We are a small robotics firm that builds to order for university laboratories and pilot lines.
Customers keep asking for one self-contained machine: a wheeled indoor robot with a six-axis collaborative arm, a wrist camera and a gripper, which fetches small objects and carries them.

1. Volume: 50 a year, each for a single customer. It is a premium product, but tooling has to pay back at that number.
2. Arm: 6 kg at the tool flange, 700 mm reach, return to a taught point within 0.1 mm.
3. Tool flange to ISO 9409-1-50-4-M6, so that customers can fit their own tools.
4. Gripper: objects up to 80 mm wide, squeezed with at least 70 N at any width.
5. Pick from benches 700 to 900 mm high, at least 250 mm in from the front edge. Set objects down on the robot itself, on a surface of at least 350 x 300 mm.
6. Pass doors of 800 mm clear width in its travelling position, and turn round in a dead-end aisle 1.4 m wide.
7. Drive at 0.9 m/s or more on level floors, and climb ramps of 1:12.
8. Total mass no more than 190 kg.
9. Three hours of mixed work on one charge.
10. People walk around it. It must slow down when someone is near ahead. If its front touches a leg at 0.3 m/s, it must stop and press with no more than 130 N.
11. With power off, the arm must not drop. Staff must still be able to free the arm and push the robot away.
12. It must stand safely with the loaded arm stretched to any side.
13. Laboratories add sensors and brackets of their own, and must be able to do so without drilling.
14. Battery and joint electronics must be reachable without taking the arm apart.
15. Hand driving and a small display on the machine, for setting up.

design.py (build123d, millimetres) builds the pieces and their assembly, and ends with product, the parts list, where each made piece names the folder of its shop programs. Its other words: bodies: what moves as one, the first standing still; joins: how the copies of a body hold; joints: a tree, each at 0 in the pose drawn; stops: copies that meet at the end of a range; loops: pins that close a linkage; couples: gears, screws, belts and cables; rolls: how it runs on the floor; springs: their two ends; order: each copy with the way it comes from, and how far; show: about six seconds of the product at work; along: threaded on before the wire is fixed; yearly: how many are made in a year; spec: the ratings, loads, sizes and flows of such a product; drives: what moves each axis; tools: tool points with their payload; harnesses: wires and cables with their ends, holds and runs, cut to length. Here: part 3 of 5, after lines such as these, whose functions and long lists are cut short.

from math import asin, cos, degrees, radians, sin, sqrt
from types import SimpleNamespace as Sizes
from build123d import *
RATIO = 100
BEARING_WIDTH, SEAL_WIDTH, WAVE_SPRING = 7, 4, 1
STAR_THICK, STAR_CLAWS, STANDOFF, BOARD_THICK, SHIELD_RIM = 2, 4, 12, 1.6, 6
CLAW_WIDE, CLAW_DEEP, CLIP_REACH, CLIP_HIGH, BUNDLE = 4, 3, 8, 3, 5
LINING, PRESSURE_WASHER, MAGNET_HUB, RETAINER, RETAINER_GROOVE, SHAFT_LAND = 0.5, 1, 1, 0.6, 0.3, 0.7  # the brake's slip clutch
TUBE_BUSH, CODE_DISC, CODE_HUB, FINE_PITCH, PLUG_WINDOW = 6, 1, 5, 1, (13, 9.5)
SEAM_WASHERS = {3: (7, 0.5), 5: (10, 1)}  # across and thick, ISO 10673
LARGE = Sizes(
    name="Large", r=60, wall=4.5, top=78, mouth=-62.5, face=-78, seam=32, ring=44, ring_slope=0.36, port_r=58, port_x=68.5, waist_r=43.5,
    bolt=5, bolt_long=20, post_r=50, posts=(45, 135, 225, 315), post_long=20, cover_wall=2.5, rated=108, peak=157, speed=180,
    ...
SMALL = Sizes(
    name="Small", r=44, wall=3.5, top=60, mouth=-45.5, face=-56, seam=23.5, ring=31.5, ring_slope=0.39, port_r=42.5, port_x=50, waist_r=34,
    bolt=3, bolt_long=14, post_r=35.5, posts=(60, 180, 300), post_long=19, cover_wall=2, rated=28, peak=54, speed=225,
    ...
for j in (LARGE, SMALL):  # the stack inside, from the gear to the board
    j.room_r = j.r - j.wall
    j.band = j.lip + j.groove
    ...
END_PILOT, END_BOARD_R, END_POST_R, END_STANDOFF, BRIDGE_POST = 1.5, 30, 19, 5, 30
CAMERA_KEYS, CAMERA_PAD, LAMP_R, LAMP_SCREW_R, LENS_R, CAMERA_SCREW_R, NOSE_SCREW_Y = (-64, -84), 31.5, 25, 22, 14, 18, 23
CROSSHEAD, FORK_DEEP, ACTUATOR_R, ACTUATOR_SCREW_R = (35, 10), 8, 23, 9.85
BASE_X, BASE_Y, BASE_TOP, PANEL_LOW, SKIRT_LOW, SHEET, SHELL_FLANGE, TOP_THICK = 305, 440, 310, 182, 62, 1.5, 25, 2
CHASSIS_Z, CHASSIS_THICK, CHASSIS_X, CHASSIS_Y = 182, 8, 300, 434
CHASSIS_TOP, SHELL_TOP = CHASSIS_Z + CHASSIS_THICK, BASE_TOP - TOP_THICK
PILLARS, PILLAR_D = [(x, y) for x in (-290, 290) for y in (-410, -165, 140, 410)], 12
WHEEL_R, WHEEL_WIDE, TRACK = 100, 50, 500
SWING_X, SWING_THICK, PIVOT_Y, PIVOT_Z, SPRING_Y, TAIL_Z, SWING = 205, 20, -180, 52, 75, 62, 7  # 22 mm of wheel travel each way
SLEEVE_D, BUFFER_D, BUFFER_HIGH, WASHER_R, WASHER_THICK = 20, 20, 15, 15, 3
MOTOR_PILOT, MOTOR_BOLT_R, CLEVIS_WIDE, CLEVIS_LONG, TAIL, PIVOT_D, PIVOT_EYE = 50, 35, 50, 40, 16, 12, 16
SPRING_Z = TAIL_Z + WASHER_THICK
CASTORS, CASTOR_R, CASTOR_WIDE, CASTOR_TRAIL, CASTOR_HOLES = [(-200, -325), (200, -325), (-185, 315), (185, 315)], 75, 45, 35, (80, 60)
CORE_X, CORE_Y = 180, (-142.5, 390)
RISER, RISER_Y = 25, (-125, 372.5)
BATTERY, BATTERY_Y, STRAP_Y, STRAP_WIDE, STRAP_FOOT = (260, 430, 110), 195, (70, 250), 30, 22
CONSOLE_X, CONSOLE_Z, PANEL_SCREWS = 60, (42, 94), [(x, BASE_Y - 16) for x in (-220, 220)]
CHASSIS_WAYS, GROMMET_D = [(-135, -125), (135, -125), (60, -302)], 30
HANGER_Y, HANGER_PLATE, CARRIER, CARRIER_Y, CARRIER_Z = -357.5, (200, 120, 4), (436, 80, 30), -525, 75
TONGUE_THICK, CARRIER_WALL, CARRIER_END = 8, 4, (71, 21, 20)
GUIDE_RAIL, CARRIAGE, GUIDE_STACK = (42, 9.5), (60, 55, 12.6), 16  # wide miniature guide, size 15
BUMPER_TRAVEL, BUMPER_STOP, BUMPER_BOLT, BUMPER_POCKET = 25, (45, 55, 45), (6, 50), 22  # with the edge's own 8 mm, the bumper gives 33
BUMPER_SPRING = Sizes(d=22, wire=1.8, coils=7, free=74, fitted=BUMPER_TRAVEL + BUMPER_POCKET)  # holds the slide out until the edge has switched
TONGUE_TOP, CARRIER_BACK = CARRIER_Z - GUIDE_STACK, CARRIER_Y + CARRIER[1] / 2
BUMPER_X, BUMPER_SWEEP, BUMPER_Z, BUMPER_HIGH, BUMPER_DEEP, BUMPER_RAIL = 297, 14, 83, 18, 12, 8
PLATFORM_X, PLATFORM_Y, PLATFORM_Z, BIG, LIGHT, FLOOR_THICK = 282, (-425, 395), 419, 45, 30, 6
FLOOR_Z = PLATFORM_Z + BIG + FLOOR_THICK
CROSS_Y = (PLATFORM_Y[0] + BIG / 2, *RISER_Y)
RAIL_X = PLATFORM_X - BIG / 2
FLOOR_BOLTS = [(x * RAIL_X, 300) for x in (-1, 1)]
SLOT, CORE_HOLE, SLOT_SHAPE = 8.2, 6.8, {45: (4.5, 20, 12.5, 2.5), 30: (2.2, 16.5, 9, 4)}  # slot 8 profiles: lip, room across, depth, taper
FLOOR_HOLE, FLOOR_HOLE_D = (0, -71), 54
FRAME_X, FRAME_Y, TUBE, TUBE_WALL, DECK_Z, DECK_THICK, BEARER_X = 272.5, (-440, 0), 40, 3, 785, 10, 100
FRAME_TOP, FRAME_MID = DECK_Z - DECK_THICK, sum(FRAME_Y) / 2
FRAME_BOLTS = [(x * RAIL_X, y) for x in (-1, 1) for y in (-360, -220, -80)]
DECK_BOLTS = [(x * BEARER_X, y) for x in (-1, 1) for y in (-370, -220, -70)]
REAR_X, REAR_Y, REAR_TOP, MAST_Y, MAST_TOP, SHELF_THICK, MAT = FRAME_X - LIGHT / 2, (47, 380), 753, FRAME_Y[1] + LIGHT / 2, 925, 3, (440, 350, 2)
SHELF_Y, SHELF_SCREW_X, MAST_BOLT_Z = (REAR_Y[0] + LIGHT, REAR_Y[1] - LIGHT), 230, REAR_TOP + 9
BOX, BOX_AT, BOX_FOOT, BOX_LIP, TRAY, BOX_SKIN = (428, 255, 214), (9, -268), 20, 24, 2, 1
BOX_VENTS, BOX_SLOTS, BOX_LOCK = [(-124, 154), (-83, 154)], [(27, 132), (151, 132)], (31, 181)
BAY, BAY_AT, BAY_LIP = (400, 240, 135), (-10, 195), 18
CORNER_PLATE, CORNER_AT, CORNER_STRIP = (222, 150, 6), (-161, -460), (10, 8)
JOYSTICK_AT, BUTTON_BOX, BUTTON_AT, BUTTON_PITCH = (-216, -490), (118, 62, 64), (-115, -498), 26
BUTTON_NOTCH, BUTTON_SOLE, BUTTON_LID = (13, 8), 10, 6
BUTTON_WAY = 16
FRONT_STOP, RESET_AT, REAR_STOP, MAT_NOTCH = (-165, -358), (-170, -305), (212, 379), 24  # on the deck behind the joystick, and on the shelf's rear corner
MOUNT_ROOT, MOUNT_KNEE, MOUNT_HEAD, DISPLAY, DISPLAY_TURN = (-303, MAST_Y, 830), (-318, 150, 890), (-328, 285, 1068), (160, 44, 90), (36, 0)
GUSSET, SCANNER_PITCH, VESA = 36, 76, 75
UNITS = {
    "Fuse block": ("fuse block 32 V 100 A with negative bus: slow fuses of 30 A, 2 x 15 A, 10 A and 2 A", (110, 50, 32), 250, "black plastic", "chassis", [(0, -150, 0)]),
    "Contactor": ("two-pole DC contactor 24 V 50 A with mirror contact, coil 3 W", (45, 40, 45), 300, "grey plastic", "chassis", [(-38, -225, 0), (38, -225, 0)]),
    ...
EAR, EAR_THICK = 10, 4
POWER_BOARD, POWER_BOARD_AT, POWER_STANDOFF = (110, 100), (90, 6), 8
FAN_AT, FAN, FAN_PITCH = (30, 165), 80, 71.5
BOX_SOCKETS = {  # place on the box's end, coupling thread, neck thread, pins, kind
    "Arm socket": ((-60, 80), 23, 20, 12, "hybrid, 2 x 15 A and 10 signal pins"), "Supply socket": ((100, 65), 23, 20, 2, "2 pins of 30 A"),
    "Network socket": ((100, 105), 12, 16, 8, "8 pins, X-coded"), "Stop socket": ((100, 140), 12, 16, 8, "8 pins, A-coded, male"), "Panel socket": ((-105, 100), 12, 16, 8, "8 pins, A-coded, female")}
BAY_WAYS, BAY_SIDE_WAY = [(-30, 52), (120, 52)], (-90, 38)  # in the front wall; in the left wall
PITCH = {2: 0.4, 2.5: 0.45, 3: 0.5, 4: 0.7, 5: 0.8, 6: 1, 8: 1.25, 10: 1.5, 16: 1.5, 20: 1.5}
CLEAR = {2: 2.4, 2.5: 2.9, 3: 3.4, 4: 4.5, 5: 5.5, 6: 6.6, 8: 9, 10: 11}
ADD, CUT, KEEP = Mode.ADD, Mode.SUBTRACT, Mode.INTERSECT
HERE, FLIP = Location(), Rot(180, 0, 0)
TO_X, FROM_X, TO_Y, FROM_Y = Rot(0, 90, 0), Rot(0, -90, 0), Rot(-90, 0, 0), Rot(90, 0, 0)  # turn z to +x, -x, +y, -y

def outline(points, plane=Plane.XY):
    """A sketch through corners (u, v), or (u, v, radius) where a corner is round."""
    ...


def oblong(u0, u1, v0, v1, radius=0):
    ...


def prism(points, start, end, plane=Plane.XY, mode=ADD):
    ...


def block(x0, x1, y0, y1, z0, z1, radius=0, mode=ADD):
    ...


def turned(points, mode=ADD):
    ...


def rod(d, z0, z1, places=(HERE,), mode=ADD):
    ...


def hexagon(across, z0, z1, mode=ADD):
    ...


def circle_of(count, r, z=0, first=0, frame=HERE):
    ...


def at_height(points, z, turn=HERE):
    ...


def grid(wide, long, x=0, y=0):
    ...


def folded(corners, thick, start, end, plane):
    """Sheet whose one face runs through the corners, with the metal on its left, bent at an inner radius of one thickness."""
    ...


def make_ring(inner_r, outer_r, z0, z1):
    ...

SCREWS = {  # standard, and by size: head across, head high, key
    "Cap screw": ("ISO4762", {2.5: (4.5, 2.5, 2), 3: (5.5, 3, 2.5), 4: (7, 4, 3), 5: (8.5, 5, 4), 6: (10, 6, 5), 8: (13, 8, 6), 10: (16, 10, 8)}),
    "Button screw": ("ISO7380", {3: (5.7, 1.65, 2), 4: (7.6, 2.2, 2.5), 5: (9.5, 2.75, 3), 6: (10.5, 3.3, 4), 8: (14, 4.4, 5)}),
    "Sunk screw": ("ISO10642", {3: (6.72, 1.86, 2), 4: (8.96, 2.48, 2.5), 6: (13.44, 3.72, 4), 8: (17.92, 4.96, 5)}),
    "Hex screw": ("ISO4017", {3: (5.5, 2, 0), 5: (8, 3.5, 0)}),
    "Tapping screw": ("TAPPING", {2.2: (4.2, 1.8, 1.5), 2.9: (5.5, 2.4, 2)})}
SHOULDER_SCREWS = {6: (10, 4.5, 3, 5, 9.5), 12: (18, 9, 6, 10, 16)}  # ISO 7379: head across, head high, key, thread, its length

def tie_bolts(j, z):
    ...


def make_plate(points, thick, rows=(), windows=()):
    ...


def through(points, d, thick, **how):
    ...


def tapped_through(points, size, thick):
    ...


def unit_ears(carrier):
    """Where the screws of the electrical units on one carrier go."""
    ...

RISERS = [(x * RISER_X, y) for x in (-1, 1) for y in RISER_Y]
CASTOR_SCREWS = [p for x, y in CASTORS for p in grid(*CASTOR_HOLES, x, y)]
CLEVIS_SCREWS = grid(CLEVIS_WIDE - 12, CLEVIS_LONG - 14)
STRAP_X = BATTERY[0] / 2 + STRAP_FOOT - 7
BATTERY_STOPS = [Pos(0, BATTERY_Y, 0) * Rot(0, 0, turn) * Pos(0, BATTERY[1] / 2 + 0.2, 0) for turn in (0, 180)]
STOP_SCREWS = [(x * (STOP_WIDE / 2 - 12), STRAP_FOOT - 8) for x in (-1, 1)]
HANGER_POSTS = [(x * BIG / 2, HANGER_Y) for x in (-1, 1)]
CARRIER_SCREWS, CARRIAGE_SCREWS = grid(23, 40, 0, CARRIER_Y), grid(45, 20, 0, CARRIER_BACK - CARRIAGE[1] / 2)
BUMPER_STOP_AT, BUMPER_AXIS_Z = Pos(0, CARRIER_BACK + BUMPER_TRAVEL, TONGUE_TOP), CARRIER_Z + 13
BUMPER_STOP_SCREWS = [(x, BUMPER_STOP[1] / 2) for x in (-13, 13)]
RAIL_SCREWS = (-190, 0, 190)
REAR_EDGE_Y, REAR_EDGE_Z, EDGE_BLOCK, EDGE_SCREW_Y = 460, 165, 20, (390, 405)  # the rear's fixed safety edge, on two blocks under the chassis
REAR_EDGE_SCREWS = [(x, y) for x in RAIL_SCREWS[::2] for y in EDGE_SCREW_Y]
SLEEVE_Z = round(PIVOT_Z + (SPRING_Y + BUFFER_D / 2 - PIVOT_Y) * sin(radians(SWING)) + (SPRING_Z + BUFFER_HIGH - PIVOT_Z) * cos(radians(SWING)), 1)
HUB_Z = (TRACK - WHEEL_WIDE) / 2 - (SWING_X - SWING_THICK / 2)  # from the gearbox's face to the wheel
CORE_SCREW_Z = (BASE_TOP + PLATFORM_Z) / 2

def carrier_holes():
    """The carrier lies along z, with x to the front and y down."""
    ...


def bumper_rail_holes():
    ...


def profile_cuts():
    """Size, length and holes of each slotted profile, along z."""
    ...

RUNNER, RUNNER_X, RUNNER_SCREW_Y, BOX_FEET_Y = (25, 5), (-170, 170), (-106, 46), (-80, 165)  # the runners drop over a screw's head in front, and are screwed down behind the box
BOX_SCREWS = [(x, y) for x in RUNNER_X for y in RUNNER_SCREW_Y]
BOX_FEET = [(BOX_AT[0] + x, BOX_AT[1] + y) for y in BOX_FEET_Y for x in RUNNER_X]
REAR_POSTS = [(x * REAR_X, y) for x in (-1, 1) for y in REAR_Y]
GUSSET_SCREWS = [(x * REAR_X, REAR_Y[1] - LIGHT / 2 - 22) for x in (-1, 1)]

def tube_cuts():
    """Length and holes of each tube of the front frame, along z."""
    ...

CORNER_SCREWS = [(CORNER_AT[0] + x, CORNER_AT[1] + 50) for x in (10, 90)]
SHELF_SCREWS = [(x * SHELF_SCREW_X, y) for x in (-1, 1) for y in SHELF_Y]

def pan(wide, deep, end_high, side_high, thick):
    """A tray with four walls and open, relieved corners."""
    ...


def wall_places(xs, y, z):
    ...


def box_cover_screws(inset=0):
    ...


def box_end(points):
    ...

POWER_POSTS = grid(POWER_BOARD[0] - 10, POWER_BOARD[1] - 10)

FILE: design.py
def make_box_cover():
    x, y = BOX[0] / 2, BOX[1] / 2
    with BuildPart() as cover:
        folded([(y, BOX_LIP - 16), (y, BOX[2]), (-y, BOX[2]), (-y, BOX_LIP - 16)], BOX_SKIN, -x, x, Plane.YZ)
        with BuildSketch(Plane.XZ.offset(y)):
            with Locations(*BOX_VENTS), GridLocations(0, 5, 1, 9):
                SlotOverall(35, 3)
            with Locations(*BOX_SLOTS):
                SlotOverall(40, 5)
            with Locations(BOX_LOCK):
                Circle(4)
        extrude(amount=-BOX_SKIN, mode=CUT)
        rod(CLEAR[4], -BOX_SKIN, 0, box_cover_screws(), CUT)
    return cover.part


def make_power_board():
    x, y = POWER_BOARD[0] / 2, POWER_BOARD[1] / 2
    return make_plate(oblong(-x, x, -y, y, 3), BOARD_THICK, [through(POWER_POSTS, 3.2, BOARD_THICK)])


def make_clinch_standoff():
    return make_ring(1.5, 2.1, 0, POWER_STANDOFF)


def make_fan():
    with BuildPart() as fan:
        block(-FAN / 2, FAN / 2, -FAN / 2, FAN / 2, -25, 0, 4)
        turned(oblong(16, FAN / 2 - 2, -25, 0), CUT)
        with Locations(*[p * Rot(35, 0, 0) for p in circle_of(7, 27, -12)]):
            Box(24, 18, 1.2)
        rod(4, -25, 0, at_height(grid(FAN_PITCH, FAN_PITCH), 0), CUT)
    return fan.part


def make_panel_part(head, neck=16):
    """A socket or button with a threaded neck; head is its outline in front of the panel."""
    with BuildPart() as part:
        turned([(0, -16), (neck / 2, -16), (neck / 2, 0), *head, (0, head[-1][1])])
    return part.part


def make_box_socket(name):
    _, coupling, neck, *_ = BOX_SOCKETS[name]
    return make_panel_part([(0.7 * neck, 0), (0.7 * neck, 3), (coupling / 2, 3), (coupling / 2, 8)], neck)


def make_panel_nut(neck=16, across=19):
    with BuildPart() as nut:
        hexagon(across, 0, 4)
        rod(neck, 0, 4, mode=CUT)
    return nut.part


def make_hole_plug():
    with BuildPart() as plug:
        turned([(0, 0), (3, 0), (3, -6), (3.7, -6), (4.35, -BOX_SKIN - 0.1), (3.9, -BOX_SKIN - 0.1), (3.9, 0), (5, 0), (4, 1.5), (0, 1.5)])
        block(-2, 2, -5, 5, -6, 0, mode=CUT)
    return plug.part


def bay_lid_screws(out=0):
    return wall_places((-150, 150), BAY[1] / 2 + out, BAY[2] - 9)


def bay_ways():
    return [Pos(x, TRAY - BAY[1] / 2, z) * FROM_Y for x, z in BAY_WAYS] + [Pos(TRAY - BAY[0] / 2, *BAY_SIDE_WAY) * FROM_X]


def make_bay_tray():
    with BuildPart() as tray:
        pan(*BAY, BAY[2], TRAY)
        rod(GROMMET_D, 0, TRAY, bay_ways(), CUT)
        rod(5.4, -TRAY, 0, bay_lid_screws(), CUT)
        rod(CLEAR[4], 0, TRAY, [Pos(x - BAY_AT[0], y - BAY_AT[1]) for x, y in unit_ears("bay")], CUT)
    return tray.part


BAY_LID_OUT = SHEET + 0.3


def make_bay_lid():
    with BuildPart() as lid:
        pan(BAY[0] + 2 * BAY_LID_OUT, BAY[1] + 2 * BAY_LID_OUT, BAY_LIP + 2, BAY_LIP + 2, SHEET)
        rod(CLEAR[4], -2, 0, [FLIP * Pos(0, 0, -BAY[2] - 2 * SHEET) * p for p in bay_lid_screws(BAY_LID_OUT)], CUT)
    return lid.part


BUTTON_SCREWS = grid(BUTTON_BOX[0] - 2 * BUTTON_NOTCH[0] - 12, BUTTON_BOX[1] - 16)
STRIP_AT = (CORNER_AT[0], CORNER_AT[1] - (CORNER_PLATE[1] - CORNER_STRIP[0]) / 2)
STRIP_SCREWS = [(side * (CORNER_PLATE[0] / 2 - 12), 0) for side in (-1, 1)]
JOYSTICK_SCREWS = [(0, -20), (0, 25)]
JOYSTICK_SHELLS = [[(0, 29, -42, 85), (22, 36, -50, 101), (42, 39, -54, 109)], [(42, 37.5, -52.5, 107.5), (44, 37.5, -52.5, 107.5)],  # z, half width, front, back: lower shell, seam,
                   [(44, 39, -54, 110), (56, 38.5, -53, 109), (66, 35, -49, 104)], [(66, 33, -46, 101), (72, 31, -44, 98)]]  # upper shell and top panel


def make_corner_plate():
    (wide, deep, t), (x, y) = CORNER_PLATE, CORNER_AT
    return make_plate(oblong(x - wide / 2, x + wide / 2, y - deep / 2, y + deep / 2, 3), t, corner_plate_holes())


def corner_plate_holes():
    t = CORNER_PLATE[2]
    return [through(CORNER_SCREWS, CLEAR[5], t), through([(BUTTON_AT[0] + x, BUTTON_AT[1] + y) for x, y in BUTTON_SCREWS], 3.2, t), through([BUTTON_AT], BUTTON_WAY, t),
            through([(JOYSTICK_AT[0] + x, JOYSTICK_AT[1] + y) for x, y in JOYSTICK_SCREWS], CLEAR[4], t), through([(STRIP_AT[0] + x, STRIP_AT[1]) for x, _ in STRIP_SCREWS], CLEAR[3], t, sink=6.8)]


def corner_strip_holes():
    return [tapped_through(STRIP_SCREWS, 3, CORNER_STRIP[1])]


def make_corner_strip():
    """Stiffens the corner plate's free edge."""
    x, y = CORNER_PLATE[0] / 2, CORNER_STRIP[0] / 2
    return make_plate(oblong(-x, x, -y, y, 3), CORNER_STRIP[1], corner_strip_holes())


def button_places():
    return at_height([(k * BUTTON_PITCH, 0) for k in (-1, 0, 1)], BUTTON_BOX[2])


def make_button_box():
    x, y, high = BUTTON_BOX[0] / 2, BUTTON_BOX[1] / 2, BUTTON_BOX[2]
    (a, b), wall = BUTTON_NOTCH, 2.5
    with BuildPart() as box:
        block(-x, x, -y, y, 0, high, 3)
        chamfer(box.edges().group_by(Axis.Z)[-1], 1)
        for u, v in grid(2 * x, 2 * y):
            block(u - a, u + a, v - b, v + b, BUTTON_SOLE, high - BUTTON_LID, 4, CUT)
        for u, v in ((x - a - wall, y - wall), (x - wall, y - b - wall)):
            block(-u, u, -v, v, 0, high - 3, 2, CUT)
        rod(9, 0, high - 2, at_height(BUTTON_SCREWS, 0))
        rod(2.3, 0, 12, at_height(BUTTON_SCREWS, 0), CUT)
        rod(16.4, -3, 0, button_places(), CUT)
        prism(oblong(a + 3 - x, x - a - 3, 14, high - 10, 2), y - 0.8, y, Plane.XZ, CUT)  # the label's recess
    return box.part


def make_joystick():
    with BuildPart() as joystick:
        for shell in JOYSTICK_SHELLS:
            for z, x, y0, y1 in shell:
                add(outline(oblong(-x, x, y0, y1, x - 6), Plane.XY.offset(z)))
            loft()
        prism([(40, 70), (100, 66), (98, 84, 4), (40, 74)], -26, 26, Plane.YZ)
        rod(11, -1, 1.2, [Pos(0, 69, 79) * Rot(10, 0, 0) * p for p in at_height(grid(26, 24), 0)])  # the keypad's keys
        turned([(0, 70), (24, 70), (23, 78), (16, 80), (18, 86), (11, 89), (12, 94), (6, 98), (9, 108), (8, 130, 5), (0, 130)])
        rod(4, 0, 9, at_height(JOYSTICK_SCREWS, 0), CUT)
    return joystick.part


MOUNT_BACK, MOUNT_SCREWS = -FRAME_X - MOUNT_ROOT[0], (55, 82)
HEAD = Pos(*MOUNT_HEAD) * Rot(0, 0, DISPLAY_TURN[1])


def make_mount_plate():
    with BuildPart() as plate:
        prism(oblong(-25, 25, -55, 97, 8), MOUNT_BACK - 8, MOUNT_BACK, Plane.YZ)
        prism([(0, 0), (MOUNT_BACK - 4, 0), (MOUNT_BACK - 4, -52), (0, -34)], -14, 14, Plane.XZ)
        rod(36, -36, 0)
        rod(CLEAR[4], -8, 0, [Pos(MOUNT_BACK, 0, z) * TO_X for z in MOUNT_SCREWS], CUT)
    return plate.part


def spar(start, end, wide, high):
    way = Vector(end) - Vector(start)
    prism(oblong(-wide / 2, wide / 2, -high / 2, high / 2, 9), 0, way.length, Plane(start, x_dir=way.cross(Vector(0, 0, 1)), z_dir=way))


def make_mount_lower_link():
    knee = Vector(MOUNT_KNEE) - Vector(MOUNT_ROOT)
    with BuildPart() as link:
        spar((0, 0, 19), knee - Vector(0, 0, 22), 30, 32)
        rod(36, 0, 42)
        rod(42, -44, 0, [Pos(knee)])
    return link.part


def make_mount_upper_link():
    head = Pos(*MOUNT_KNEE).inverse() * HEAD
    with BuildPart() as link:
        spar((0, 0, 28), head.position, 36, 34)
        turned([(0, 0), (21, 0), (21, 58, 10), (0, 58)])
        rod(38, -23, 23, [head * TO_X])
        rod(18, -22.5, 22.5, [Pos(0, 0, 28) * TO_X])  # the caps of its pivot
    return link.part


def vesa_screws(y):
    return [Pos(x, y, z) * FROM_Y for x, z in grid(VESA, VESA)]


def make_mount_head():
    with BuildPart() as head:
        prism([(-12, -12, 10), (25, -20), (25, 20), (-12, 12, 10)], -27, 27, Plane.YZ)
        block(-23, 23, -20, 24, -30, 30, mode=CUT)
        prism(oblong(-45, 45, -45, 45, 6), -27, -24, Plane.XZ)
        rod(CLEAR[4], -3, 0, vesa_screws(24), CUT)
    return head.part


def make_display():
    wide, deep, high = DISPLAY
    with BuildPart() as display:
        prism(oblong(-wide / 2, wide / 2, -high / 2, high / 2, 4), -deep, 0, Plane.XZ)
        block(8 - wide / 2, wide / 2 - 8, deep - 1, deep, 6 - high / 2, high / 2 - 6, mode=CUT)
        with BuildSketch(Plane.XZ.offset(8 - deep)):  # the bezel's seam
            Rectangle(wide + 2, high + 2)
            RectangleRounded(wide - 1.6, high - 1.6, 3.2, mode=CUT)
        extrude(amount=1, mode=CUT)
        block(wide / 2 - 34, wide / 2 - 6, 4, 16, high / 2 - 5, high / 2, 2, CUT)  # a bay of spare sockets
        rod(4, -8, 0, vesa_screws(0), CUT)  # VESA 75
    return display.part


def make_tie_mount():
    with BuildPart() as mount:
        block(-10, 10, -10, 10, 0, 1.5, 2)
        block(-4, 4, -5, 5, 1.5, 5)
        block(-4, 4, -3, 3, 1.5, 3.5, mode=CUT)
    return mount.part


# ================================================================ the pieces, and how they go together
DARK, PALE, BRIGHT, BLACK = "#4b4c4f paint", "#b4b7ba paint", "aluminium", "black paint"
AL, CAST, PROFILE, AL_SHEET, STEEL, STEEL_SHEET = "aluminium 6061-T6", "aluminium A356", "aluminium 6063-T6", "aluminium 5052-H32", "mild steel S235", "steel DC01"
PIECES, PLACES, BODIES = {}, {}, {"base": []}
JOINS, JOINTS, COUPLES, LOOPS, DRIVES, STOPS, SPRINGS, WHEELS, ORDER = [], [], [], [], [], [], [], [], []
UP, DOWN, LEFT, RIGHT, FRONT, BACK = (0, 0, 1), (0, 0, -1), (-1, 0, 0), (1, 0, 0), (0, -1, 0), (0, 1, 0)


def made(material, finish, *names):
    for name in names:
        PIECES[name] = {"folder": name.lower().replace(" ", "_"), "material": material, "finish": finish}


def bought(name, what, finish=None, grams=None, **more):
    PIECES[name] = {"bought": what, **({"finish": finish, "grams": grams} if finish else {}), **more}


def point(frame, x=0, y=0, z=0):
    return [round(v, 4) for v in (frame * Pos(x, y, z)).position]


def way(frame, v=UP):
    return [round(c, 7) for c in (frame * Pos(*v)).position - frame.position]


def threads(places, d, depth, male=False, pitch=None):
    return [{"male": male, "d": d, "pitch": pitch or PITCH[d], "from": point(p), "to": point(p, z=-depth)} for p in places]


def place(piece, at, body="base"):
    PLACES.setdefault(piece, []).append(at)
    name = f"{piece}-{len(PLACES[piece])}"
    BODIES.setdefault(body, []).append(name)
    return name


def put(steps, piece, places, comes=None, travel=40, body="base", join=None):
    """Places copies and gives them a step of the order; unless told, each comes along its own z."""
    names = [place(piece, at, body) for at in places]
    ways = [tuple(comes or way(at)) for at in places]
    for one in dict.fromkeys(ways):
        steps.append({"put": [n for n, w in zip(names, ways) if w == one], "from": one, "travel": travel})
    if join:
        JOINS.extend([name, *join] for name in names)
    return names[0] if len(names) == 1 else names


def screw(steps, kind, d, long, places, body="base", comes=None, reach=8):
    # each screw in metal that has no lock nut goes in with medium thread locker, which the joins leave out
    name = f"{kind} {'' if kind == 'Tapping screw' else 'M'}{d}x{long}"
    if name not in PIECES:
        bought(name, f"{SCREWS[kind][0]} {name.split()[-1]}")
    return put(steps, name, places, comes, long + reach, body)


def fit_group(steps, name, inner, comes, travel):
    steps += [{"group": name, "steps": inner}, {"put": [f"@{name}"], "from": comes, "travel": travel}]


def hinge(name, on, moves, frame, **more):
    JOINTS.append({"name": name, "type": "hinge", "on": on, "moves": moves, "at": point(frame), "axis": way(frame), **more})

for j in (LARGE, SMALL):
    n, g = j.name, j.grams
    made(CAST, DARK, f"{n} housing")
    made(AL, BRIGHT, f"{n} output flange", f"{n} end shield")
    made("steel C45", "blackened steel", f"{n} rotor shaft", f"{n} brake star")
    made("stainless steel 304", "stainless steel", f"{n} cable tube")
    made("FR4", "green plastic", f"{n} joint board")
    made("PA12", DARK, f"{n} cover")
    made("PA12", "#c9cbcd plastic", f"{n} cover ring")
    made("rubber NBR", "#58595c plastic", f"{n} seam band")
    made("stainless steel 304", "stainless steel", f"{n} pressure washer")
    gear = f"strain wave reducer size {j.gear_size}, {RATIO}:1, hat type with crossed roller bearing and Oldham hub, mean load {j.rated} N m, peak {j.peak} N m"
    motor = f"frameless brushless motor {2 * j.stator_r} x {j.stack}, 48 V, {j.motor} N m"
    bought(f"{n} circular spline", gear, "steel", g["fixed"], threads=threads(tie_bolts(j, j.gear_top), j.gear_screw, 12))
    bought(f"{n} flexspline", gear, "steel", g["output"])
    bought(f"{n} wave generator", gear, "steel", g["wave"])
    bought(f"{n} stator", motor, "copper", g["stator"])
    bought(f"{n} rotor", motor, "steel", g["rotor"])
    bought(f"{n} bearing inner ring", f"BEARING {j.bearing}")  # ordered shielded, and with C3 play for its pressed rings
    bought(f"{n} bearing outer ring", f"BEARING {j.bearing}")
    bought(f"{n} lip seal", f"radial shaft seal {2 * j.journal_r:g} x {2 * j.seal_r} x {SEAL_WIDTH}", "black rubber", 3, material="rubber NBR")
    bought(f"{n} grease seal", f"V-ring VA-{2 * j.tube_r}", "black rubber", 1, material="rubber NBR")
    bought(f"{n} lead bush", f"insulating bush {j.lead_d} x {j.shield}", "white plastic", 0.2, material="PA6")
    bought(f"{n} wave spring", f"bearing preload wave spring {2 * j.bearing_r:g}, free height 2.5", "steel", 0.6, material="spring steel")
    bought(f"{n} brake lining", f"friction washer {2 * j.end_r:g} x {2 * j.clutch_r} x {LINING}, dry, friction 0.35", "#6b5a45 plastic", 0.3, material="phenolic laminate")
    bought(f"{n} clutch spring", f"multi-turn wave spring, bore {2 * j.journal_r:g}, free height {j.clutch_free}, {j.clutch_newtons} N as fitted", "steel", 2, material="spring steel")
    bought(f"{n} retaining ring", f"spiral retaining ring for shaft {2 * j.end_r:g}", "steel", 0.5, material="spring steel", flexible=True)
    bought(f"{n} tube bush", f"polymer plain bush {2 * j.tube_r} x {2 * j.tube_r + 2} x {TUBE_BUSH}, dry running to 5 m/s", "black plastic", 0.5)
    bought(f"{n} wire grip", f"split strain relief grommet, hole {2 * j.tube_r - 2}, bundle {BUNDLE}", "black rubber", 0.6, material="rubber")
    bought(f"{n} motor encoder ring", f"magnetic encoder ring on steel hub, bore {2 * j.end_r:g} with two flats", "black plastic", 10)
    bought(f"{n} output encoder ring", f"reflective optical code disc {2 * j.tube_r + 10}, absolute, on steel hub", "steel", 4)
    bought(f"{n} cover seal", f"O-ring {round(2.12 * j.room_r)} x 1.5", "black rubber", 1, material="rubber NBR")
    bought(f"{n} cover post", f"hexagon standoff M3 x {j.post_long}, male and female", "brass", 3, threads=threads([HERE], 3, 5, True) + threads([Pos(0, 0, j.post_long)], 3, 7))
    bought(f"{n} dowel", f"ISO2338 {j.dowel}x10")
    bought(f"Hex screw M{j.bolt}x{j.bolt_long}", f"hexagon head screw M{j.bolt} x {j.bolt_long} with captive hardened washer", "blackened steel", round(j.bolt**2 * j.bolt_long / 110, 1),
           threads=threads([Pos(0, 0, -SEAM_WASHERS[j.bolt][1])], j.bolt, j.bolt_long - SEAM_WASHERS[j.bolt][1], True))
made(AL, "#85878a paint", "Foot")
made(AL, DARK, "Upper arm", "Forearm")
made(CAST, PALE, "Elbow")
made(AL, PALE, "End module")
made("PA12", PALE, "Camera housing", "Camera nose", "Camera bezel")
made("acrylic", "#bfe8cf plastic", "Light ring")
made("acrylic", "clear", "Light guide")
made("FR4", "green plastic", "End board", "Lamp board", "Power board")
made("phosphor bronze", "bronze", "Brake pin")
made(AL, BRIGHT, "Brake bracket", "Tool flange", "Knuckle", "Carrier end", "Edge block", "Box runner", "Pillar", "Hanger plate", "Floor plate", "Deck", "Corner plate", "Corner strip")
made(AL, "black anodised", "Gripper cup", "Palm", "Finger link", "Finger", "Swing arm", "Clevis", "Bumper stop")
made(AL_SHEET, BRIGHT, "Wire bridge")
made("brass C360", "brass", "Crosshead")
made("rubber NBR", "black rubber", "Finger pad")
made("rubber NBR", "#7fa650 plastic", "Mat")
made(STEEL, BLACK, "Chassis", "Riser", "Bumper tongue", "Bumper rail")
made(STEEL_SHEET, "#d2d4d4 paint", "Left skirt", "Right skirt", "End panel", "Rear panel")
made(STEEL_SHEET, BLACK, "Core cover", "Battery strap", "Battery stop")
made(STEEL_SHEET, "#3f4042 paint", "Box tray", "Box cover")
made(AL_SHEET, BLACK, "Base top", "Base hatch", "Bay tray")
made(AL_SHEET, "white paint", "Bay lid", "Shelf")
made(PROFILE, BRIGHT, "Bumper carrier", *profile_cuts())
made(PROFILE, "#97989b paint", *tube_cuts())
made("PA12", "#e4e1dc plastic", "Button box")
for name, long in (("Board standoff", STANDOFF), ("End standoff", END_STANDOFF), ("Bridge post", BRIDGE_POST)):
    bought(name, f"hexagon standoff M3 x {long}, male and female", "brass", round(0.3 + long / 8, 1), threads=threads([HERE], 3, 5, True) + threads([Pos(0, 0, long)], 3, min(7, long - 0.3)))
for name, (what, _, grams, finish, _, _) in UNITS.items():
    bought(name, what, finish, grams)
for name, what in {"Dowel 6x10": "ISO2338 6x10", "Dowel 6x16": "ISO2338 6x16", "Link pin": "ISO2338 4x24", "Palm pin": "ISO2338 4x40", "Pivot nut": "ISO7040 M10", "Foot washer": "ISO7089 M10", "Lock nut": "ISO7040 M8",
                   "Clinch nut": "CLINCH M4", "Clinch standoff": "STANDOFF M3x8", "Insert": "INSERT M3x4", "Gland": "GLAND M16"}.items():
    bought(name, what)
M16 = threads([HERE], 16, 16, True)
GEARMOTOR, CASTOR = "brushless gear motor 24 V 200 W, 100 rpm, with encoder and power-off brake with latching hand release", "swivel castor 150 x 45, polyurethane, 150 kg"
ACTUATOR, MOUNT = "lead screw servo actuator 24 V 20 W, flat motor 45 with 5:1 stage and driver, lead 1, 18 mm, 800 N, self-locking", "display arm with torque hinges, VESA 75"
for name, grams in (("Brake solenoid", 5.5), ("Brake plunger", 0.5)):
    bought(name, "tubular pull solenoid 48 V 2 W with return spring", "steel", grams)
bought("Tool socket", "M8 x 1 panel socket with leads and face seal, 4 pins", "steel", 6, threads=threads([HERE], 8, 11, True, FINE_PITCH))
bought("Camera", "USB colour camera 5 megapixel with autofocus lens, 5 V", "black plastic", 70, threads=threads(circle_of(3, CAMERA_SCREW_R), 3, 5))
bought("Camera glass", "glass window 38 x 2", "clear", 6, material="glass")
bought("Lamp seal", "O-ring 54 x 1", "black rubber", 0.2, material="rubber NBR")
bought("Wrist key", "sealed push button 8 mm", "dark grey plastic", 2)
bought("Grip actuator", ACTUATOR, BLACK, 170, threads=threads(circle_of(2, ACTUATOR_SCREW_R, 0, 90), 2.5, 7))
bought("Grip rod", ACTUATOR, "steel", 8, threads=threads([FLIP], 4, 8, True))
bought("Cable bush", "strain relief bush 8 mm", "black rubber", 1, material="rubber")
bought("Gearmotor", GEARMOTOR, BLACK, 3400, threads=threads(circle_of(4, MOTOR_BOLT_R, 0, 45), 6, 14))
bought("Gearmotor shaft", GEARMOTOR, "steel", 300, threads=threads([Pos(0, 0, HUB_Z + WHEEL_WIDE - 11)], 8, 20))
bought("Drive wheel", "drive wheel 200 x 50, polyurethane on aluminium, bore 20 with keyway", "#2b2b2d plastic", 1700)
bought("Wheel washer", "shaft end washer 8.4 x 30 x 3", "zinc steel", 15)
bought("Pivot bush", "wrapped plain bush 12 x 14 x 20, PTFE lined", "bronze", 6)
bought("Castor plate", CASTOR, "zinc steel", 350)
bought("Castor fork", CASTOR, "blackened steel", 550)
bought("Castor wheel", CASTOR, "#2b2b2d plastic", 600)
made("spring steel", "steel", "Wheel spring")
made("acetal (POM)", "black plastic", "Guide sleeve")
bought("Wheel buffer", f"rubber buffer {BUFFER_D} x {BUFFER_HIGH} with M8 stud", "black rubber", 16, material="rubber NR", threads=threads([HERE], 8, 18, True))
for name, d, long in (("Pivot pin", PIVOT_D, CLEVIS_WIDE), ("Bumper bolt", *BUMPER_BOLT)):
    bought(name, f"shoulder screw ISO 7379, {d} f9 x {long}", "blackened steel", round(d * d * long / 100), threads=threads([Pos(0, 0, -long)], *SHOULDER_SCREWS[d][3:], True))
GUIDE = f"wide miniature linear guide size 15, rail {CARRIER[1]} long"
bought("Bumper guide", GUIDE, "steel", 230)
bought("Bumper carriage", GUIDE, "blackened steel", 140, threads=threads(at_height(CARRIAGE_SCREWS, TONGUE_TOP, FLIP), 4, 4.5))
made("spring steel", "blackened steel", "Bumper spring")
bought("Battery", "lithium iron phosphate battery 24 V 88 Ah with protection board, thermistor, slow 50 A fuse, main switch, handles and fused charging socket", "#27456e plastic", 19000)
bought("Safety edge", "pressure-sensitive safety edge 18 x 12, switches under 40 N", "black rubber", 130, material="rubber EPDM")
bought("Chassis grommet", "rubber grommet 30 x 8", "black rubber", 4, material="rubber")
bought("Bay grommet", "rubber grommet 30 x 2", "black rubber", 3, material="rubber")
bought("Corner grommet", "rubber grommet 16 x 6", "black rubber", 1, material="rubber")
bought("Floor grommet", "rubber grommet 54 x 6", "black rubber", 8, material="rubber")
bought("Slot nut M8", "slot nut M8, slot 8", "zinc steel", 8, threads=threads([HERE], 8, 6))
bought("Slot nut M4", "slot nut M4, slot 8", "zinc steel", 5, threads=threads([HERE], 4, 4))
bought("Rail cap", "profile end cap 45 x 45", "#c9cbcd plastic", 6)
bought("Mast cap", "profile end cap 30 x 30", "black plastic", 3)
bought("Corner guard", "self-adhesive foam corner guard", "#e3cfb0 plastic", 6, material="foam")
bought("Gusset", "die-cast profile bracket 36 x 28", BLACK, 25)
bought("Scanner", "safety laser scanner 24 V 4 W, 270 degrees, Ethernet, with mounting plate", "black plastic", 250)
bought("Fan", "fan 80 x 25, 24 V 2 W", "black plastic", 80, threads=threads(at_height(grid(FAN_PITCH, FAN_PITCH), 0), 4, 25))
for name, (_, coupling, neck, _, kind) in BOX_SOCKETS.items():
    bought(name, f"M{coupling} panel socket with leads, {kind}, M{neck} neck", "steel", 30 if neck == 16 else 60, threads=threads([HERE], neck, 16, True))
bought("Socket nut", "lock nut M20 x 1.5", "steel", 6, threads=threads([FLIP], 20, 4))
bought("Reset button", "push button 16 mm, 24 V", "#2c5aa0 plastic", 10, threads=M16)
bought("Lit button", "illuminated push button 16 mm, 24 V", "black plastic", 10, threads=M16)
bought("Power button", "illuminated push button 16 mm, 24 V, amber", "#f5a623 plastic", 10, threads=M16)
bought("Stop button", "emergency stop button 16 mm, two break contacts", "red plastic", 30, threads=M16)
bought("Panel nut", "lock nut M16 x 1.5", "steel", 4, threads=threads([FLIP], 16, 4))
bought("Box foot", f"hexagon standoff M4 x {BOX_FOOT - RUNNER[1]}, 12 across flats, male and female", "zinc steel", 14, threads=threads([HERE], 4, 5, True) + threads([Pos(0, 0, BOX_FOOT - RUNNER[1])], 4, 8))
bought("Hole plug", "snap-in blanking plug 8 mm", "chrome", 0.3, material="ABS")
bought("Joystick", "joystick drive controller, USB 5 V", "#25242c plastic", 450, threads=threads(at_height(JOYSTICK_SCREWS, 0, FLIP), 4, 9))
for name, grams in (("Mount plate", 300), ("Mount lower link", 350), ("Mount upper link", 550), ("Mount head", 150)):
    bought(name, MOUNT, BLACK, grams)
bought("Display", "touch display 7 inch, USB-C 5 V 6 W", "#1f2126 plastic", 550, threads=threads(vesa_screws(0), 4, 8))
bought("Wire clip", f"push-in nylon wire clip, bundle {BUNDLE}, hole 4", "white plastic", 0.3, material="PA6")
bought("Tie mount", "self-adhesive cable tie mount 20 x 20", "black plastic", 1)


CARRIERS = {"chassis": Pos(0, 0, CHASSIS_TOP), "floor": Pos(0, 0, FLOOR_Z), "bay": Pos(0, 0, FLOOR_Z + TRAY), "box": Pos(*BOX_AT, FLOOR_Z + BOX_FOOT + TRAY)}


def fit_units(steps, carrier, screw_long):
    frame = CARRIERS[carrier]
    for name, (_, _, _, _, on, spots) in UNITS.items():
        if on == carrier:
            put(steps, name, [frame * Pos(x, y, 0) * Rot(0, 0, turn) for x, y, turn in spots], UP, 260)
    screw(steps, "Button screw", 4, screw_long, [frame * p for p in at_height(unit_ears(carrier), EAR_THICK)])


def fit_in_panel(steps, piece, places, thick, neck=16):
    names = put(steps, piece, places)
    put(steps, "Panel nut" if neck == 16 else "Socket nut", [p * Pos(0, 0, -thick) * FLIP for p in places], travel=18)
    return names


# ---------------------------------------------------------------- chassis, castors and drive units
put(ORDER, "Chassis", [Pos(0, 0, CHASSIS_Z)])
put(ORDER, "Chassis grommet", at_height(CHASSIS_WAYS, CHASSIS_Z))
put(ORDER, "Riser", [Pos(x, y, CHASSIS_TOP) * Rot(0, 0, 180 * (x < 0)) for x, y in RISERS])
screw(ORDER, "Button screw", 8, 20, at_height(RISERS, CHASSIS_Z, FLIP))
for k, (x, y) in enumerate(CASTORS, 1):
    top, axle = Pos(x, y, CHASSIS_Z), Pos(x, y + CASTOR_TRAIL, CASTOR_R) * TO_X
    parts = [place("Castor plate", top), place("Castor fork", top, f"castor fork {k}"), place("Castor wheel", axle, f"castor wheel {k}")]
    ORDER.append({"put": parts, "from": DOWN, "travel": 40})
    hinge(f"swivel {k}", "base", f"castor fork {k}", top * Pos(0, 0, -12))
    hinge(f"castor {k}", f"castor fork {k}", f"castor wheel {k}", axle)
    WHEELS.append([f"castor {k}", parts[2]])
screw(ORDER, "Button screw", 8, 12, at_height(CASTOR_SCREWS, CHASSIS_Z - 4, FLIP), reach=180)
for side, name, outward in ((-1, "left", FROM_X), (1, "right", TO_X)):
    arm, wheel, unit = f"{name} swing arm", f"{name} wheel", []
    pivot, face = Pos(side * SWING_X, PIVOT_Y, PIVOT_Z) * TO_X, Pos(side * (SWING_X - SWING_THICK / 2), 0, WHEEL_R) * outward
    swing_arm = put(unit, "Swing arm", [Plane.YZ.offset(side * SWING_X - SWING_THICK / 2).location], body=arm)
    put(unit, "Pivot bush", [pivot], body=arm, join=(swing_arm, "press"))
    motor = [place("Gearmotor", face, arm), place("Gearmotor shaft", face, wheel)]
    unit.append({"put": motor, "from": way(face, DOWN), "travel": 90})
    screw(unit, "Cap screw", 6, 30, circle_of(4, MOTOR_BOLT_R, SWING_THICK, 45, face), arm)
    clevis = put(unit, "Clevis", [Pos(side * SWING_X, PIVOT_Y, CHASSIS_Z) * FLIP], UP, 60)
    across = Pos(side * SWING_X, PIVOT_Y, PIVOT_Z) * outward
    put(unit, "Pivot pin", [across * Pos(0, 0, CLEVIS_WIDE / 2)], travel=70)
    put(unit, "Pivot nut", [across * Pos(0, 0, -CLEVIS_WIDE / 2) * FLIP])
    tyre = put(unit, "Drive wheel", [face * Pos(0, 0, HUB_Z)], travel=60, body=wheel)
    put(unit, "Wheel washer", [face * Pos(0, 0, HUB_Z + WHEEL_WIDE - 10)], body=wheel)
    screw(unit, "Button screw", 8, 20, [face * Pos(0, 0, HUB_Z + WHEEL_WIDE - 10 + WASHER_THICK)], wheel)
    put(unit, "Wheel washer", [Pos(side * SWING_X, SPRING_Y, TAIL_Z)], body=arm)
    buffer = put(unit, "Wheel buffer", [Pos(side * SWING_X, SPRING_Y, SPRING_Z)], body=arm)
    spring = put(unit, "Wheel spring", [Pos(side * SWING_X, SPRING_Y, SPRING_Z)], UP, 100)
    guide = put(ORDER, "Guide sleeve", [Pos(side * SWING_X, SPRING_Y, SLEEVE_Z)], DOWN)
    screw(ORDER, "Button screw", 8, 25, [Pos(side * SWING_X, SPRING_Y, CHASSIS_TOP)])
    fit_group(ORDER, f"{name} drive unit", unit, DOWN, 80)
    screw(ORDER, "Cap screw", 6, 20, at_height([(side * SWING_X + x, PIVOT_Y + y) for x, y in CLEVIS_SCREWS], CHASSIS_TOP))
    hinge(f"{name} swing", "base", arm, pivot, range=[-SWING, SWING])
    hinge(wheel, arm, wheel, Pos(side * SWING_X, 0, WHEEL_R) * TO_X)
    STOPS += [{"joint": f"{name} swing", "at": -SWING, "between": [swing_arm, clevis]}, {"joint": f"{name} swing", "at": SWING, "between": [buffer, guide]}]
    SPRINGS.append({"copy": spring, "from": ["base", [side * SWING_X, SPRING_Y, CHASSIS_Z]], "to": [arm, [side * SWING_X, SPRING_Y, SPRING_Z]]})
    DRIVES.append({"joint": wheel, "by": motor, "rated": 17, "peak": 45, "speed": 600, "brake": True})
    WHEELS.append([wheel, tyre])

# ---------------------------------------------------------------- bumper, battery, electrics, shell
bumper, rail_at = [], Pos(0, CARRIER_Y - CARRIER[1] / 2, BUMPER_Z)
carrier_at, spring_seat = Plane((-CARRIER[0] / 2, CARRIER_Y, CARRIER_Z + CARRIER[2] / 2), FRONT, RIGHT).location, Pos(0, CARRIER_BACK, BUMPER_AXIS_Z) * TO_Y
put(bumper, "Bumper carrier", [carrier_at], UP, body="bumper")
for z, comes in ((0, LEFT), (CARRIER[0] - CARRIER_END[2], RIGHT)):
    put(bumper, "Carrier end", [carrier_at * Pos(0, CARRIER_WALL - (CARRIER[2] - CARRIER_END[1]) / 2, z)], comes, body="bumper")
screw(bumper, "Sunk screw", 4, 12, [carrier_at * p for p in carrier_holes()[2].places], "bumper")
put(bumper, "Bumper guide", [HERE], DOWN, body="bumper")
screw(bumper, "Button screw", 4, 10, at_height(CARRIER_SCREWS, CARRIER_Z - GUIDE_RAIL[1] + 4.5, FLIP), "bumper")
put(bumper, "Bumper carriage", [HERE], BACK, 60)
put(bumper, "Bumper tongue", [Pos(0, 0, TONGUE_TOP - TONGUE_THICK)], DOWN)
screw(bumper, "Button screw", 4, 12, at_height(CARRIAGE_SCREWS, TONGUE_TOP - TONGUE_THICK, FLIP))
put(bumper, "Bumper spring", [spring_seat])
put(bumper, "Bumper stop", [BUMPER_STOP_AT], BACK, 110)
screw(bumper, "Cap screw", 6, 20, [BUMPER_STOP_AT * p for p in at_height(BUMPER_STOP_SCREWS, -TONGUE_THICK, FLIP)])
put(bumper, "Bumper bolt", [spring_seat * Pos(0, 0, BUMPER_BOLT[1])], travel=100, body="bumper")
for at in at_height(HANGER_POSTS, TONGUE_TOP):
    put(bumper, "Bumper post", [at])
screw(bumper, "Button screw", 8, 20, at_height(HANGER_POSTS, TONGUE_TOP - TONGUE_THICK, FLIP))
put(bumper, "Bumper rail", [rail_at], FRONT, body="bumper")
screw(bumper, "Sunk screw", 4, 12, [rail_at * p for p in bumper_rail_holes()[0].places], "bumper")
put(bumper, "Safety edge", [rail_at], FRONT, body="bumper", join=("Bumper rail-1", "glue"))
JOINTS.append({"name": "bumper", "type": "slide", "on": "base", "moves": "bumper", "at": [0, CARRIER_BACK - CARRIAGE[1] / 2, CARRIER_Z - GUIDE_RAIL[1] / 2], "axis": BACK, "range": [0, BUMPER_TRAVEL]})
STOPS += [{"joint": "bumper", "at": 0, "between": ["Bumper bolt-1", "Bumper stop-1"]}, {"joint": "bumper", "at": BUMPER_TRAVEL, "between": ["Bumper carrier-1", "Bumper stop-1"]}]
SPRINGS.append({"copy": "Bumper spring-1", "from": ["base", point(spring_seat, z=BUMPER_SPRING.fitted)], "to": ["bumper", point(spring_seat)]})
put(ORDER, "Hanger plate", [Pos(0, 0, CHASSIS_Z - HANGER_PLATE[2])], DOWN, 15)
fit_group(ORDER, "bumper", bumper, DOWN, 60)
screw(ORDER, "Button screw", 8, 25, at_height(HANGER_POSTS, CHASSIS_TOP))
REAR_EDGE = Pos(0, REAR_EDGE_Y, REAR_EDGE_Z) * Rot(0, 0, 180)  # the bumper's rail and edge again, but fixed
put(ORDER, "Edge block", [Plane.YZ.offset(x - EDGE_BLOCK / 2).location for x in RAIL_SCREWS[::2]], BACK)
screw(ORDER, "Cap screw", 6, 20, at_height(REAR_EDGE_SCREWS, CHASSIS_TOP))
put(ORDER, "Bumper rail", [REAR_EDGE], BACK)
screw(ORDER, "Sunk screw", 4, 12, [REAR_EDGE * p for p in bumper_rail_holes()[0].places[::2]])
put(ORDER, "Safety edge", [REAR_EDGE], BACK, join=("Bumper rail-2", "glue"))
put(ORDER, "Pillar", at_height(PILLARS, CHASSIS_TOP))
screw(ORDER, "Button screw", 5, 16, at_height(PILLARS, CHASSIS_Z, FLIP))
put(ORDER, "Battery stop", [at * Pos(0, 0, CHASSIS_TOP) for at in BATTERY_STOPS])
screw(ORDER, "Button screw", 5, 8, [at * p for at in BATTERY_STOPS for p in at_height(STOP_SCREWS, CHASSIS_TOP + TRAY)])
put(ORDER, "Battery", [Pos(0, BATTERY_Y, CHASSIS_TOP)], travel=260)
put(ORDER, "Battery strap", [Pos(0, y, CHASSIS_TOP) for y in STRAP_Y], travel=260)
screw(ORDER, "Button screw", 5, 8, at_height([(side * STRAP_X, y) for side in (-1, 1) for y in STRAP_Y], CHASSIS_TOP + SHEET))
fit_units(ORDER, "chassis", 10)
shell, rear = [], []  # the shell is welded at its two front corners, then coated
skirts = [put(shell, "Right skirt", [HERE])]
panel = put(shell, "End panel", [Rot(0, 0, 180)], FRONT)
skirts.append(put(shell, "Left skirt", [HERE], LEFT))
JOINS += [[panel, skirt, "weld"] for skirt in skirts]
fit_group(ORDER, "shell", shell, UP, 380)
put(ORDER, "Base top", [Pos(0, 0, SHELL_TOP)], travel=130)

# ---------------------------------------------------------------- platform, with the scanner under it
platform, rail_z, under_lip = [], PLATFORM_Z + BIG / 2, SLOT_SHAPE[BIG][0]
scanner_at = Pos(0, CROSS_Y[0], PLATFORM_Z)
put(platform, "Platform rail", [Pos(-RAIL_X, PLATFORM_Y[0], rail_z) * TO_Y])
put(platform, "Platform cross rail", [Pos(BIG - PLATFORM_X, y, rail_z) * TO_X for y in CROSS_Y])
for at in circle_of(2, SCANNER_PITCH / 2, under_lip, 180, scanner_at):
    put(platform, "Slot nut M8", [at * FLIP], RIGHT, 300)
put(platform, "Platform rail", [Pos(RAIL_X, PLATFORM_Y[0], rail_z) * TO_Y], RIGHT)
screw(platform, "Button screw", 8, 60, [Pos(side * PLATFORM_X, y, rail_z) * turn for side, turn in ((-1, FROM_X), (1, TO_X)) for y in CROSS_Y])
for y in sorted({y for _, y in FRAME_BOLTS + FLOOR_BOLTS}):
    put(platform, "Slot nut M8", at_height([(-RAIL_X, y), (RAIL_X, y)], PLATFORM_Z + BIG - under_lip), BACK, PLATFORM_Y[1] - y + 20)
for k, side in enumerate((-1, 1), 1):
    put(platform, "Rail cap", [Pos(side * RAIL_X, y, rail_z) * turn for y, turn in zip(PLATFORM_Y, (FROM_Y, TO_Y))], join=(f"Platform rail-{k}", "press"))  # the caps' pegs are ribbed
put(platform, "Scanner", [scanner_at], DOWN)
screw(platform, "Button screw", 8, 16, [p * FLIP for p in circle_of(2, SCANNER_PITCH / 2, -4, 0, scanner_at)])
fit_group(ORDER, "platform", platform, UP, 100)

# ---------------------------------------------------------------- control box
box, BOX_FRAME = [], Pos(*BOX_AT, FLOOR_Z + BOX_FOOT)
POWER_FRAME = BOX_FRAME * Pos(*POWER_BOARD_AT, POWER_STANDOFF)
put(box, "Box tray", [BOX_FRAME])
# "press" on clinch nuts and standoffs, here and elsewhere: the sheet flows into their undercut
put(box, "Clinch nut", [BOX_FRAME * p for p in at_height(BOX_SCREWS, TRAY) + at_height(unit_ears("box"), 0, FLIP) + [p * FLIP for p in box_cover_screws(BOX_SKIN + 0.2 + TRAY)]], join=("Box tray-1", "press"))
put(box, "Clinch standoff", [POWER_FRAME * p for p in at_height(POWER_POSTS, -POWER_STANDOFF)], DOWN, join=("Box tray-1", "press"))
put(box, "Box runner", [BOX_FRAME * Pos(x, 0, -RUNNER[1]) for x in RUNNER_X], DOWN)
screw(box, "Sunk screw", 4, 10, [BOX_FRAME * p for p in at_height(BOX_SCREWS, -RUNNER[1], FLIP)])
fit_units(box, "box", 10)
put(box, "Power board", [POWER_FRAME], travel=240)
screw(box, "Button screw", 3, 6, [POWER_FRAME * p for p in at_height(POWER_POSTS, BOARD_THICK)])
for name, (at, _, neck, *_) in BOX_SOCKETS.items():
    fit_in_panel(box, name, [BOX_FRAME * p for p in box_end([at])], TRAY, neck)
put(box, "Fan", [BOX_FRAME * box_end([FAN_AT])[0] * Pos(0, 0, -TRAY)], UP, 120)
screw(box, "Button screw", 4, 10, [BOX_FRAME * p for p in box_end(grid(FAN_PITCH, FAN_PITCH, *FAN_AT))])
put(box, "Box cover", [BOX_FRAME], travel=240)
screw(box, "Button screw", 4, 6, [BOX_FRAME * p for p in box_cover_screws()])
put(box, "Hole plug", [BOX_FRAME * Pos(BOX_LOCK[0], -BOX[1] / 2, BOX_LOCK[1]) * FROM_Y], join=("Box cover-1", "snap"))

# ---------------------------------------------------------------- floor, computer bay, frames and deck
floor, feet = [], [*REAR_POSTS, (-REAR_X, MAST_Y)]
put(floor, "Floor plate", [Pos(0, 0, FLOOR_Z - FLOOR_THICK)])
put(floor, "Floor grommet", [Pos(*FLOOR_HOLE, FLOOR_Z - FLOOR_THICK)])
put(floor, "Rear post", at_height(REAR_POSTS, FLOOR_Z))
put(floor, "Mast", at_height(feet[-1:], FLOOR_Z))
screw(floor, "Sunk screw", 8, 20, at_height(feet, FLOOR_Z - FLOOR_THICK, FLIP))
fit_group(ORDER, "floor", floor, UP, 60)
screw(ORDER, "Sunk screw", 8, 65, at_height(RISERS, FLOOR_Z))
screw(ORDER, "Sunk screw", 8, 16, at_height(FLOOR_BOLTS, FLOOR_Z))
put(ORDER, "Corner guard", [Pos(-PLATFORM_X, PLATFORM_Y[0] - 3, PLATFORM_Z)], (-1, -1, 0), join=("Platform rail-1", "glue"))
gussets, light_lip = at_height([(x, REAR_Y[1] - LIGHT / 2) for x, _ in GUSSET_SCREWS], FLOOR_Z), SLOT_SHAPE[LIGHT][0]
put(ORDER, "Slot nut M4", [p * Pos(0, light_lip, 22) * FROM_Y for p in gussets], UP, 260)
put(ORDER, "Gusset", gussets)
screw(ORDER, "Button screw", 4, 10, [p * Pos(0, -4, 22) * FROM_Y for p in gussets] + at_height(GUSSET_SCREWS, FLOOR_Z + 4))
bay, BAY_FRAME = [], Pos(*BAY_AT, FLOOR_Z)
put(bay, "Bay tray", [BAY_FRAME])
put(bay, "Clinch nut", [BAY_FRAME * p * FLIP for p in bay_lid_screws(-TRAY)], join=("Bay tray-1", "press"))
put(bay, "Bay grommet", [BAY_FRAME * p for p in bay_ways()])
fit_group(ORDER, "computer bay", bay, UP, 300)
fit_units(ORDER, "bay", 12)
fit_units(ORDER, "floor", 10)
put(ORDER, "Box foot", at_height(BOX_FEET, FLOOR_Z))
screw(ORDER, "Cap screw", 4, 6, at_height(BOX_FEET[:2], FLOOR_Z + BOX_FOOT - RUNNER[1]))

frame, post_x, post_y = [], FRAME_X - TUBE / 2, (FRAME_Y[0] + TUBE / 2, FRAME_Y[1] - TUBE / 2)  # TIG welded in a jig
tiers = (FLOOR_Z + TUBE / 2, FRAME_TOP - TUBE / 2)
ends = [[place("Frame post", Pos(side * post_x, y, FLOOR_Z) * Rot(0, 0, 180 * (side > 0 and y > FRAME_MID))) for side in (-1, 1)] for y in post_y]
crosses = [[place("Frame cross tube", Pos(TUBE - FRAME_X, y, z) * TO_X) for z in tiers] for y in post_y]
frame += [{"put": ends[0][:1]}, {"put": crosses[0], "from": RIGHT, "travel": 40}, {"put": ends[0][1:], "from": RIGHT, "travel": 40}]
for k, turn in enumerate((180, 0)):
    start = Pos(0, FRAME_MID, 0) * Rot(0, 0, turn) * Pos(post_x, FRAME_Y[0] + TUBE - FRAME_MID, 0)
    for piece, z in zip(("Frame sill", "Frame side tube"), tiers):
        tube = put(frame, piece, [start * Pos(0, 0, z) * TO_Y], BACK)
        JOINS += [[tube, pair[k], "weld"] for pair in ends]
bearers = put(frame, "Deck bearer", [Pos(side * BEARER_X, FRAME_Y[0] + TUBE, tiers[1]) * TO_Y for side in (-1, 1)])
frame += [{"put": ends[1], "from": BACK, "travel": 60}, {"put": crosses[1], "from": BACK, "travel": 60}]
JOINS += [[tube, post, "weld"] for pair, tubes in zip(ends, crosses) for post in pair for tube in tubes] + [[bearer, tubes[1], "weld"] for bearer in bearers for tubes in crosses]
fit_group(ORDER, "front frame", frame, UP, 470)
screw(ORDER, "Button screw", 8, 20, at_height(FRAME_BOLTS, FLOOR_Z + TUBE_WALL))
ORDER[-1:] = [{"put": ORDER[-1]["put"][k : k + 3], "path": [[0, 0, 60], [side * 60, 0, 0]]} for k, side in ((0, -1), (3, 1))]
put(ORDER, "Lock nut", [Pos(-REAR_X, FRAME_Y[1] - TUBE_WALL, MAST_BOLT_Z) * FROM_Y], UP)
screw(ORDER, "Button screw", 8, 45, [Pos(-REAR_X, MAST_Y + LIGHT / 2, MAST_BOLT_Z) * TO_Y])
deck, STOP_PLACES, RESET_PLACE = [], [Pos(*FRONT_STOP, DECK_Z), Pos(*REAR_STOP, REAR_TOP + SHELF_THICK)], Pos(*RESET_AT, DECK_Z)
put(deck, "Deck", [Pos(0, 0, FRAME_TOP)])
fit_in_panel(deck, "Stop button", STOP_PLACES[:1], DECK_THICK)
fit_in_panel(deck, "Reset button", [RESET_PLACE], DECK_THICK)
fit_group(ORDER, "deck", deck, UP, 160)
screw(ORDER, "Sunk screw", 8, 25, at_height(DECK_BOLTS, DECK_Z))
put(ORDER, "Lock nut", at_height(DECK_BOLTS, FRAME_TOP - TUBE_WALL, FLIP), travel=50)
ORDER += [{"group": "control box", "steps": box}, {"put": ["@control box"], "path": [[0, 0, TUBE - BOX_FOOT + RUNNER[1] + 3], [0, -370, 0]]}]  # through the frame's front
screw(ORDER, "Button screw", 4, 12, at_height(BOX_FEET[2:], FLOOR_Z + BOX_FOOT))
ORDER[-1:] = [{"put": [name], "path": [[0, 0, 60], [side * 130, 0, 0]]} for name, side in zip(ORDER[-1]["put"], (-1, 1))]
CLOSING = []  # what goes on once the base is wired
for turn, comes in ((0, RIGHT), (180, LEFT)):
    put(CLOSING, "Core cover", [Pos(0, sum(CORE_Y) / 2, 0) * Rot(0, 0, turn)], comes, 320)
screw(CLOSING, "Button screw", 4, 8, [Pos(side * CORE_X, y, CORE_SCREW_Z) * turn for side, turn in ((-1, FROM_X), (1, TO_X)) for y in RISER_Y])
put(CLOSING, "Base hatch", [Pos(0, 0, SHELL_TOP)], FRONT, 310)
screw(CLOSING, "Button screw", 5, 16, at_height(PILLARS, BASE_TOP))
put(rear, "Rear panel", [HERE])
put(rear, "Clinch nut", at_height(PANEL_SCREWS, SHELL_TOP - SHEET, FLIP), join=("Rear panel-1", "press"))
fit_group(CLOSING, "rear panel", rear, BACK, 40)
screw(CLOSING, "Button screw", 4, 8, at_height(PANEL_SCREWS, BASE_TOP) + at_height(PANEL_SCREWS, CHASSIS_Z - SHEET, FLIP))
put(CLOSING, "Bay lid", [BAY_FRAME * Pos(0, 0, BAY[2] + 2 * SHEET) * FLIP], UP, 200)
screw(CLOSING, "Button screw", 4, 8, [BAY_FRAME * p for p in bay_lid_screws(BAY_LID_OUT)])
rail_z = REAR_TOP - LIGHT / 2
put(CLOSING, "Rear rail", [Pos(side * REAR_X, REAR_Y[0] - LIGHT / 2, rail_z) * TO_Y for side in (-1, 1)], BACK)
screw(CLOSING, "Button screw", 8, 45, at_height(REAR_POSTS, REAR_TOP))
shelf, SHELF_TIE = [], Pos(REAR_STOP[0], 260, REAR_TOP) * FLIP
put(shelf, "Shelf", [Pos(0, 0, REAR_TOP)])
fit_in_panel(shelf, "Stop button", STOP_PLACES[1:], SHELF_THICK)
shelf_mount = put(shelf, "Tie mount", [SHELF_TIE], join=("Shelf-1", "glue"))
put(shelf, "Shelf bearer", [Pos(LIGHT / 2 - REAR_X, y, rail_z) * TO_X for y in SHELF_Y], DOWN)
for comes in (LEFT, RIGHT):
    put(shelf, "Slot nut M4", at_height([p for p in SHELF_SCREWS if p[0] * comes[0] > 0], REAR_TOP - light_lip), comes)
screw(shelf, "Button screw", 4, 10, at_height(SHELF_SCREWS, REAR_TOP + SHELF_THICK))
put(shelf, "Mat", [Pos(0, sum(REAR_Y) / 2, REAR_TOP + SHELF_THICK)], join=("Shelf-1", "glue"))
fit_group(CLOSING, "shelf", shelf, UP, 60)
screw(CLOSING, "Button screw", 8, 45, [Pos(side * FRAME_X, y, rail_z) * turn for side, turn in ((-1, FROM_X), (1, TO_X)) for y in SHELF_Y])

# ---------------------------------------------------------------- hand controls and display
controls, corner, plate_top = [], [], DECK_Z + CORNER_PLATE[2]
BUTTON_FRAME, JOYSTICK_FRAME = Pos(*BUTTON_AT, plate_top), Pos(*JOYSTICK_AT, plate_top)
put(controls, "Button box", [BUTTON_FRAME])
for piece, at in zip(("Power button", "Lit button", "Lit button"), button_places()):
    fit_in_panel(controls, piece, [BUTTON_FRAME * at * Rot(0, 0, 30)], 3)
put(corner, "Corner plate", [Pos(0, 0, DECK_Z)])
put(corner, "Corner strip", [Pos(*STRIP_AT, DECK_Z - CORNER_STRIP[1])], DOWN)
screw(corner, "Sunk screw", 3, 12, [Pos(*STRIP_AT) * p for p in at_height(STRIP_SCREWS, plate_top)])
fit_group(controls, "corner plate", corner, DOWN, 40)
put(controls, "Corner grommet", [Pos(*BUTTON_AT, DECK_Z)], DOWN)
screw(controls, "Tapping screw", 2.9, 16, [BUTTON_FRAME * p for p in at_height(BUTTON_SCREWS, -CORNER_PLATE[2], FLIP)])
put(controls, "Joystick", [JOYSTICK_FRAME], travel=100)
screw(controls, "Button screw", 4, 12, [JOYSTICK_FRAME * p for p in at_height(JOYSTICK_SCREWS, -CORNER_PLATE[2], FLIP)])

fit_group(ORDER, "hand controls", controls, UP, 40)
screw(ORDER, "Button screw", 5, 14, at_height(CORNER_SCREWS, plate_top))
for z in MOUNT_SCREWS:
    put(ORDER, "Slot nut M4", [Pos(light_lip - FRAME_X, MAST_Y, MOUNT_ROOT[2] + z) * FROM_X], UP, 70)
put(ORDER, "Mast cap", [Pos(-REAR_X, MAST_Y, MAST_TOP)], join=("Mast-1", "press"))
TILTED = HEAD * Rot(DISPLAY_TURN[0], 0, 0)
mount = [place("Mount plate", Pos(*MOUNT_ROOT)), place("Mount lower link", Pos(*MOUNT_ROOT), "mount lower link"),
         place("Mount upper link", Pos(*MOUNT_KNEE), "mount upper link"), place("Mount head", TILTED, "display")]
ORDER.append({"put": mount, "from": LEFT, "travel": 60})
screw(ORDER, "Button screw", 4, 16, [Pos(-FRAME_X - 8, MAST_Y, MOUNT_ROOT[2] + z) * FROM_X for z in MOUNT_SCREWS])
put(ORDER, "Display", [TILTED * Pos(0, 27, 0)], way(TILTED, BACK), body="display")
screw(ORDER, "Button screw", 4, 10, [TILTED * p for p in vesa_screws(24)], "display")
hinge("mount swing", "base", "mount lower link", Pos(*MOUNT_ROOT), range=[0, 60], holds_by=mount[:2])
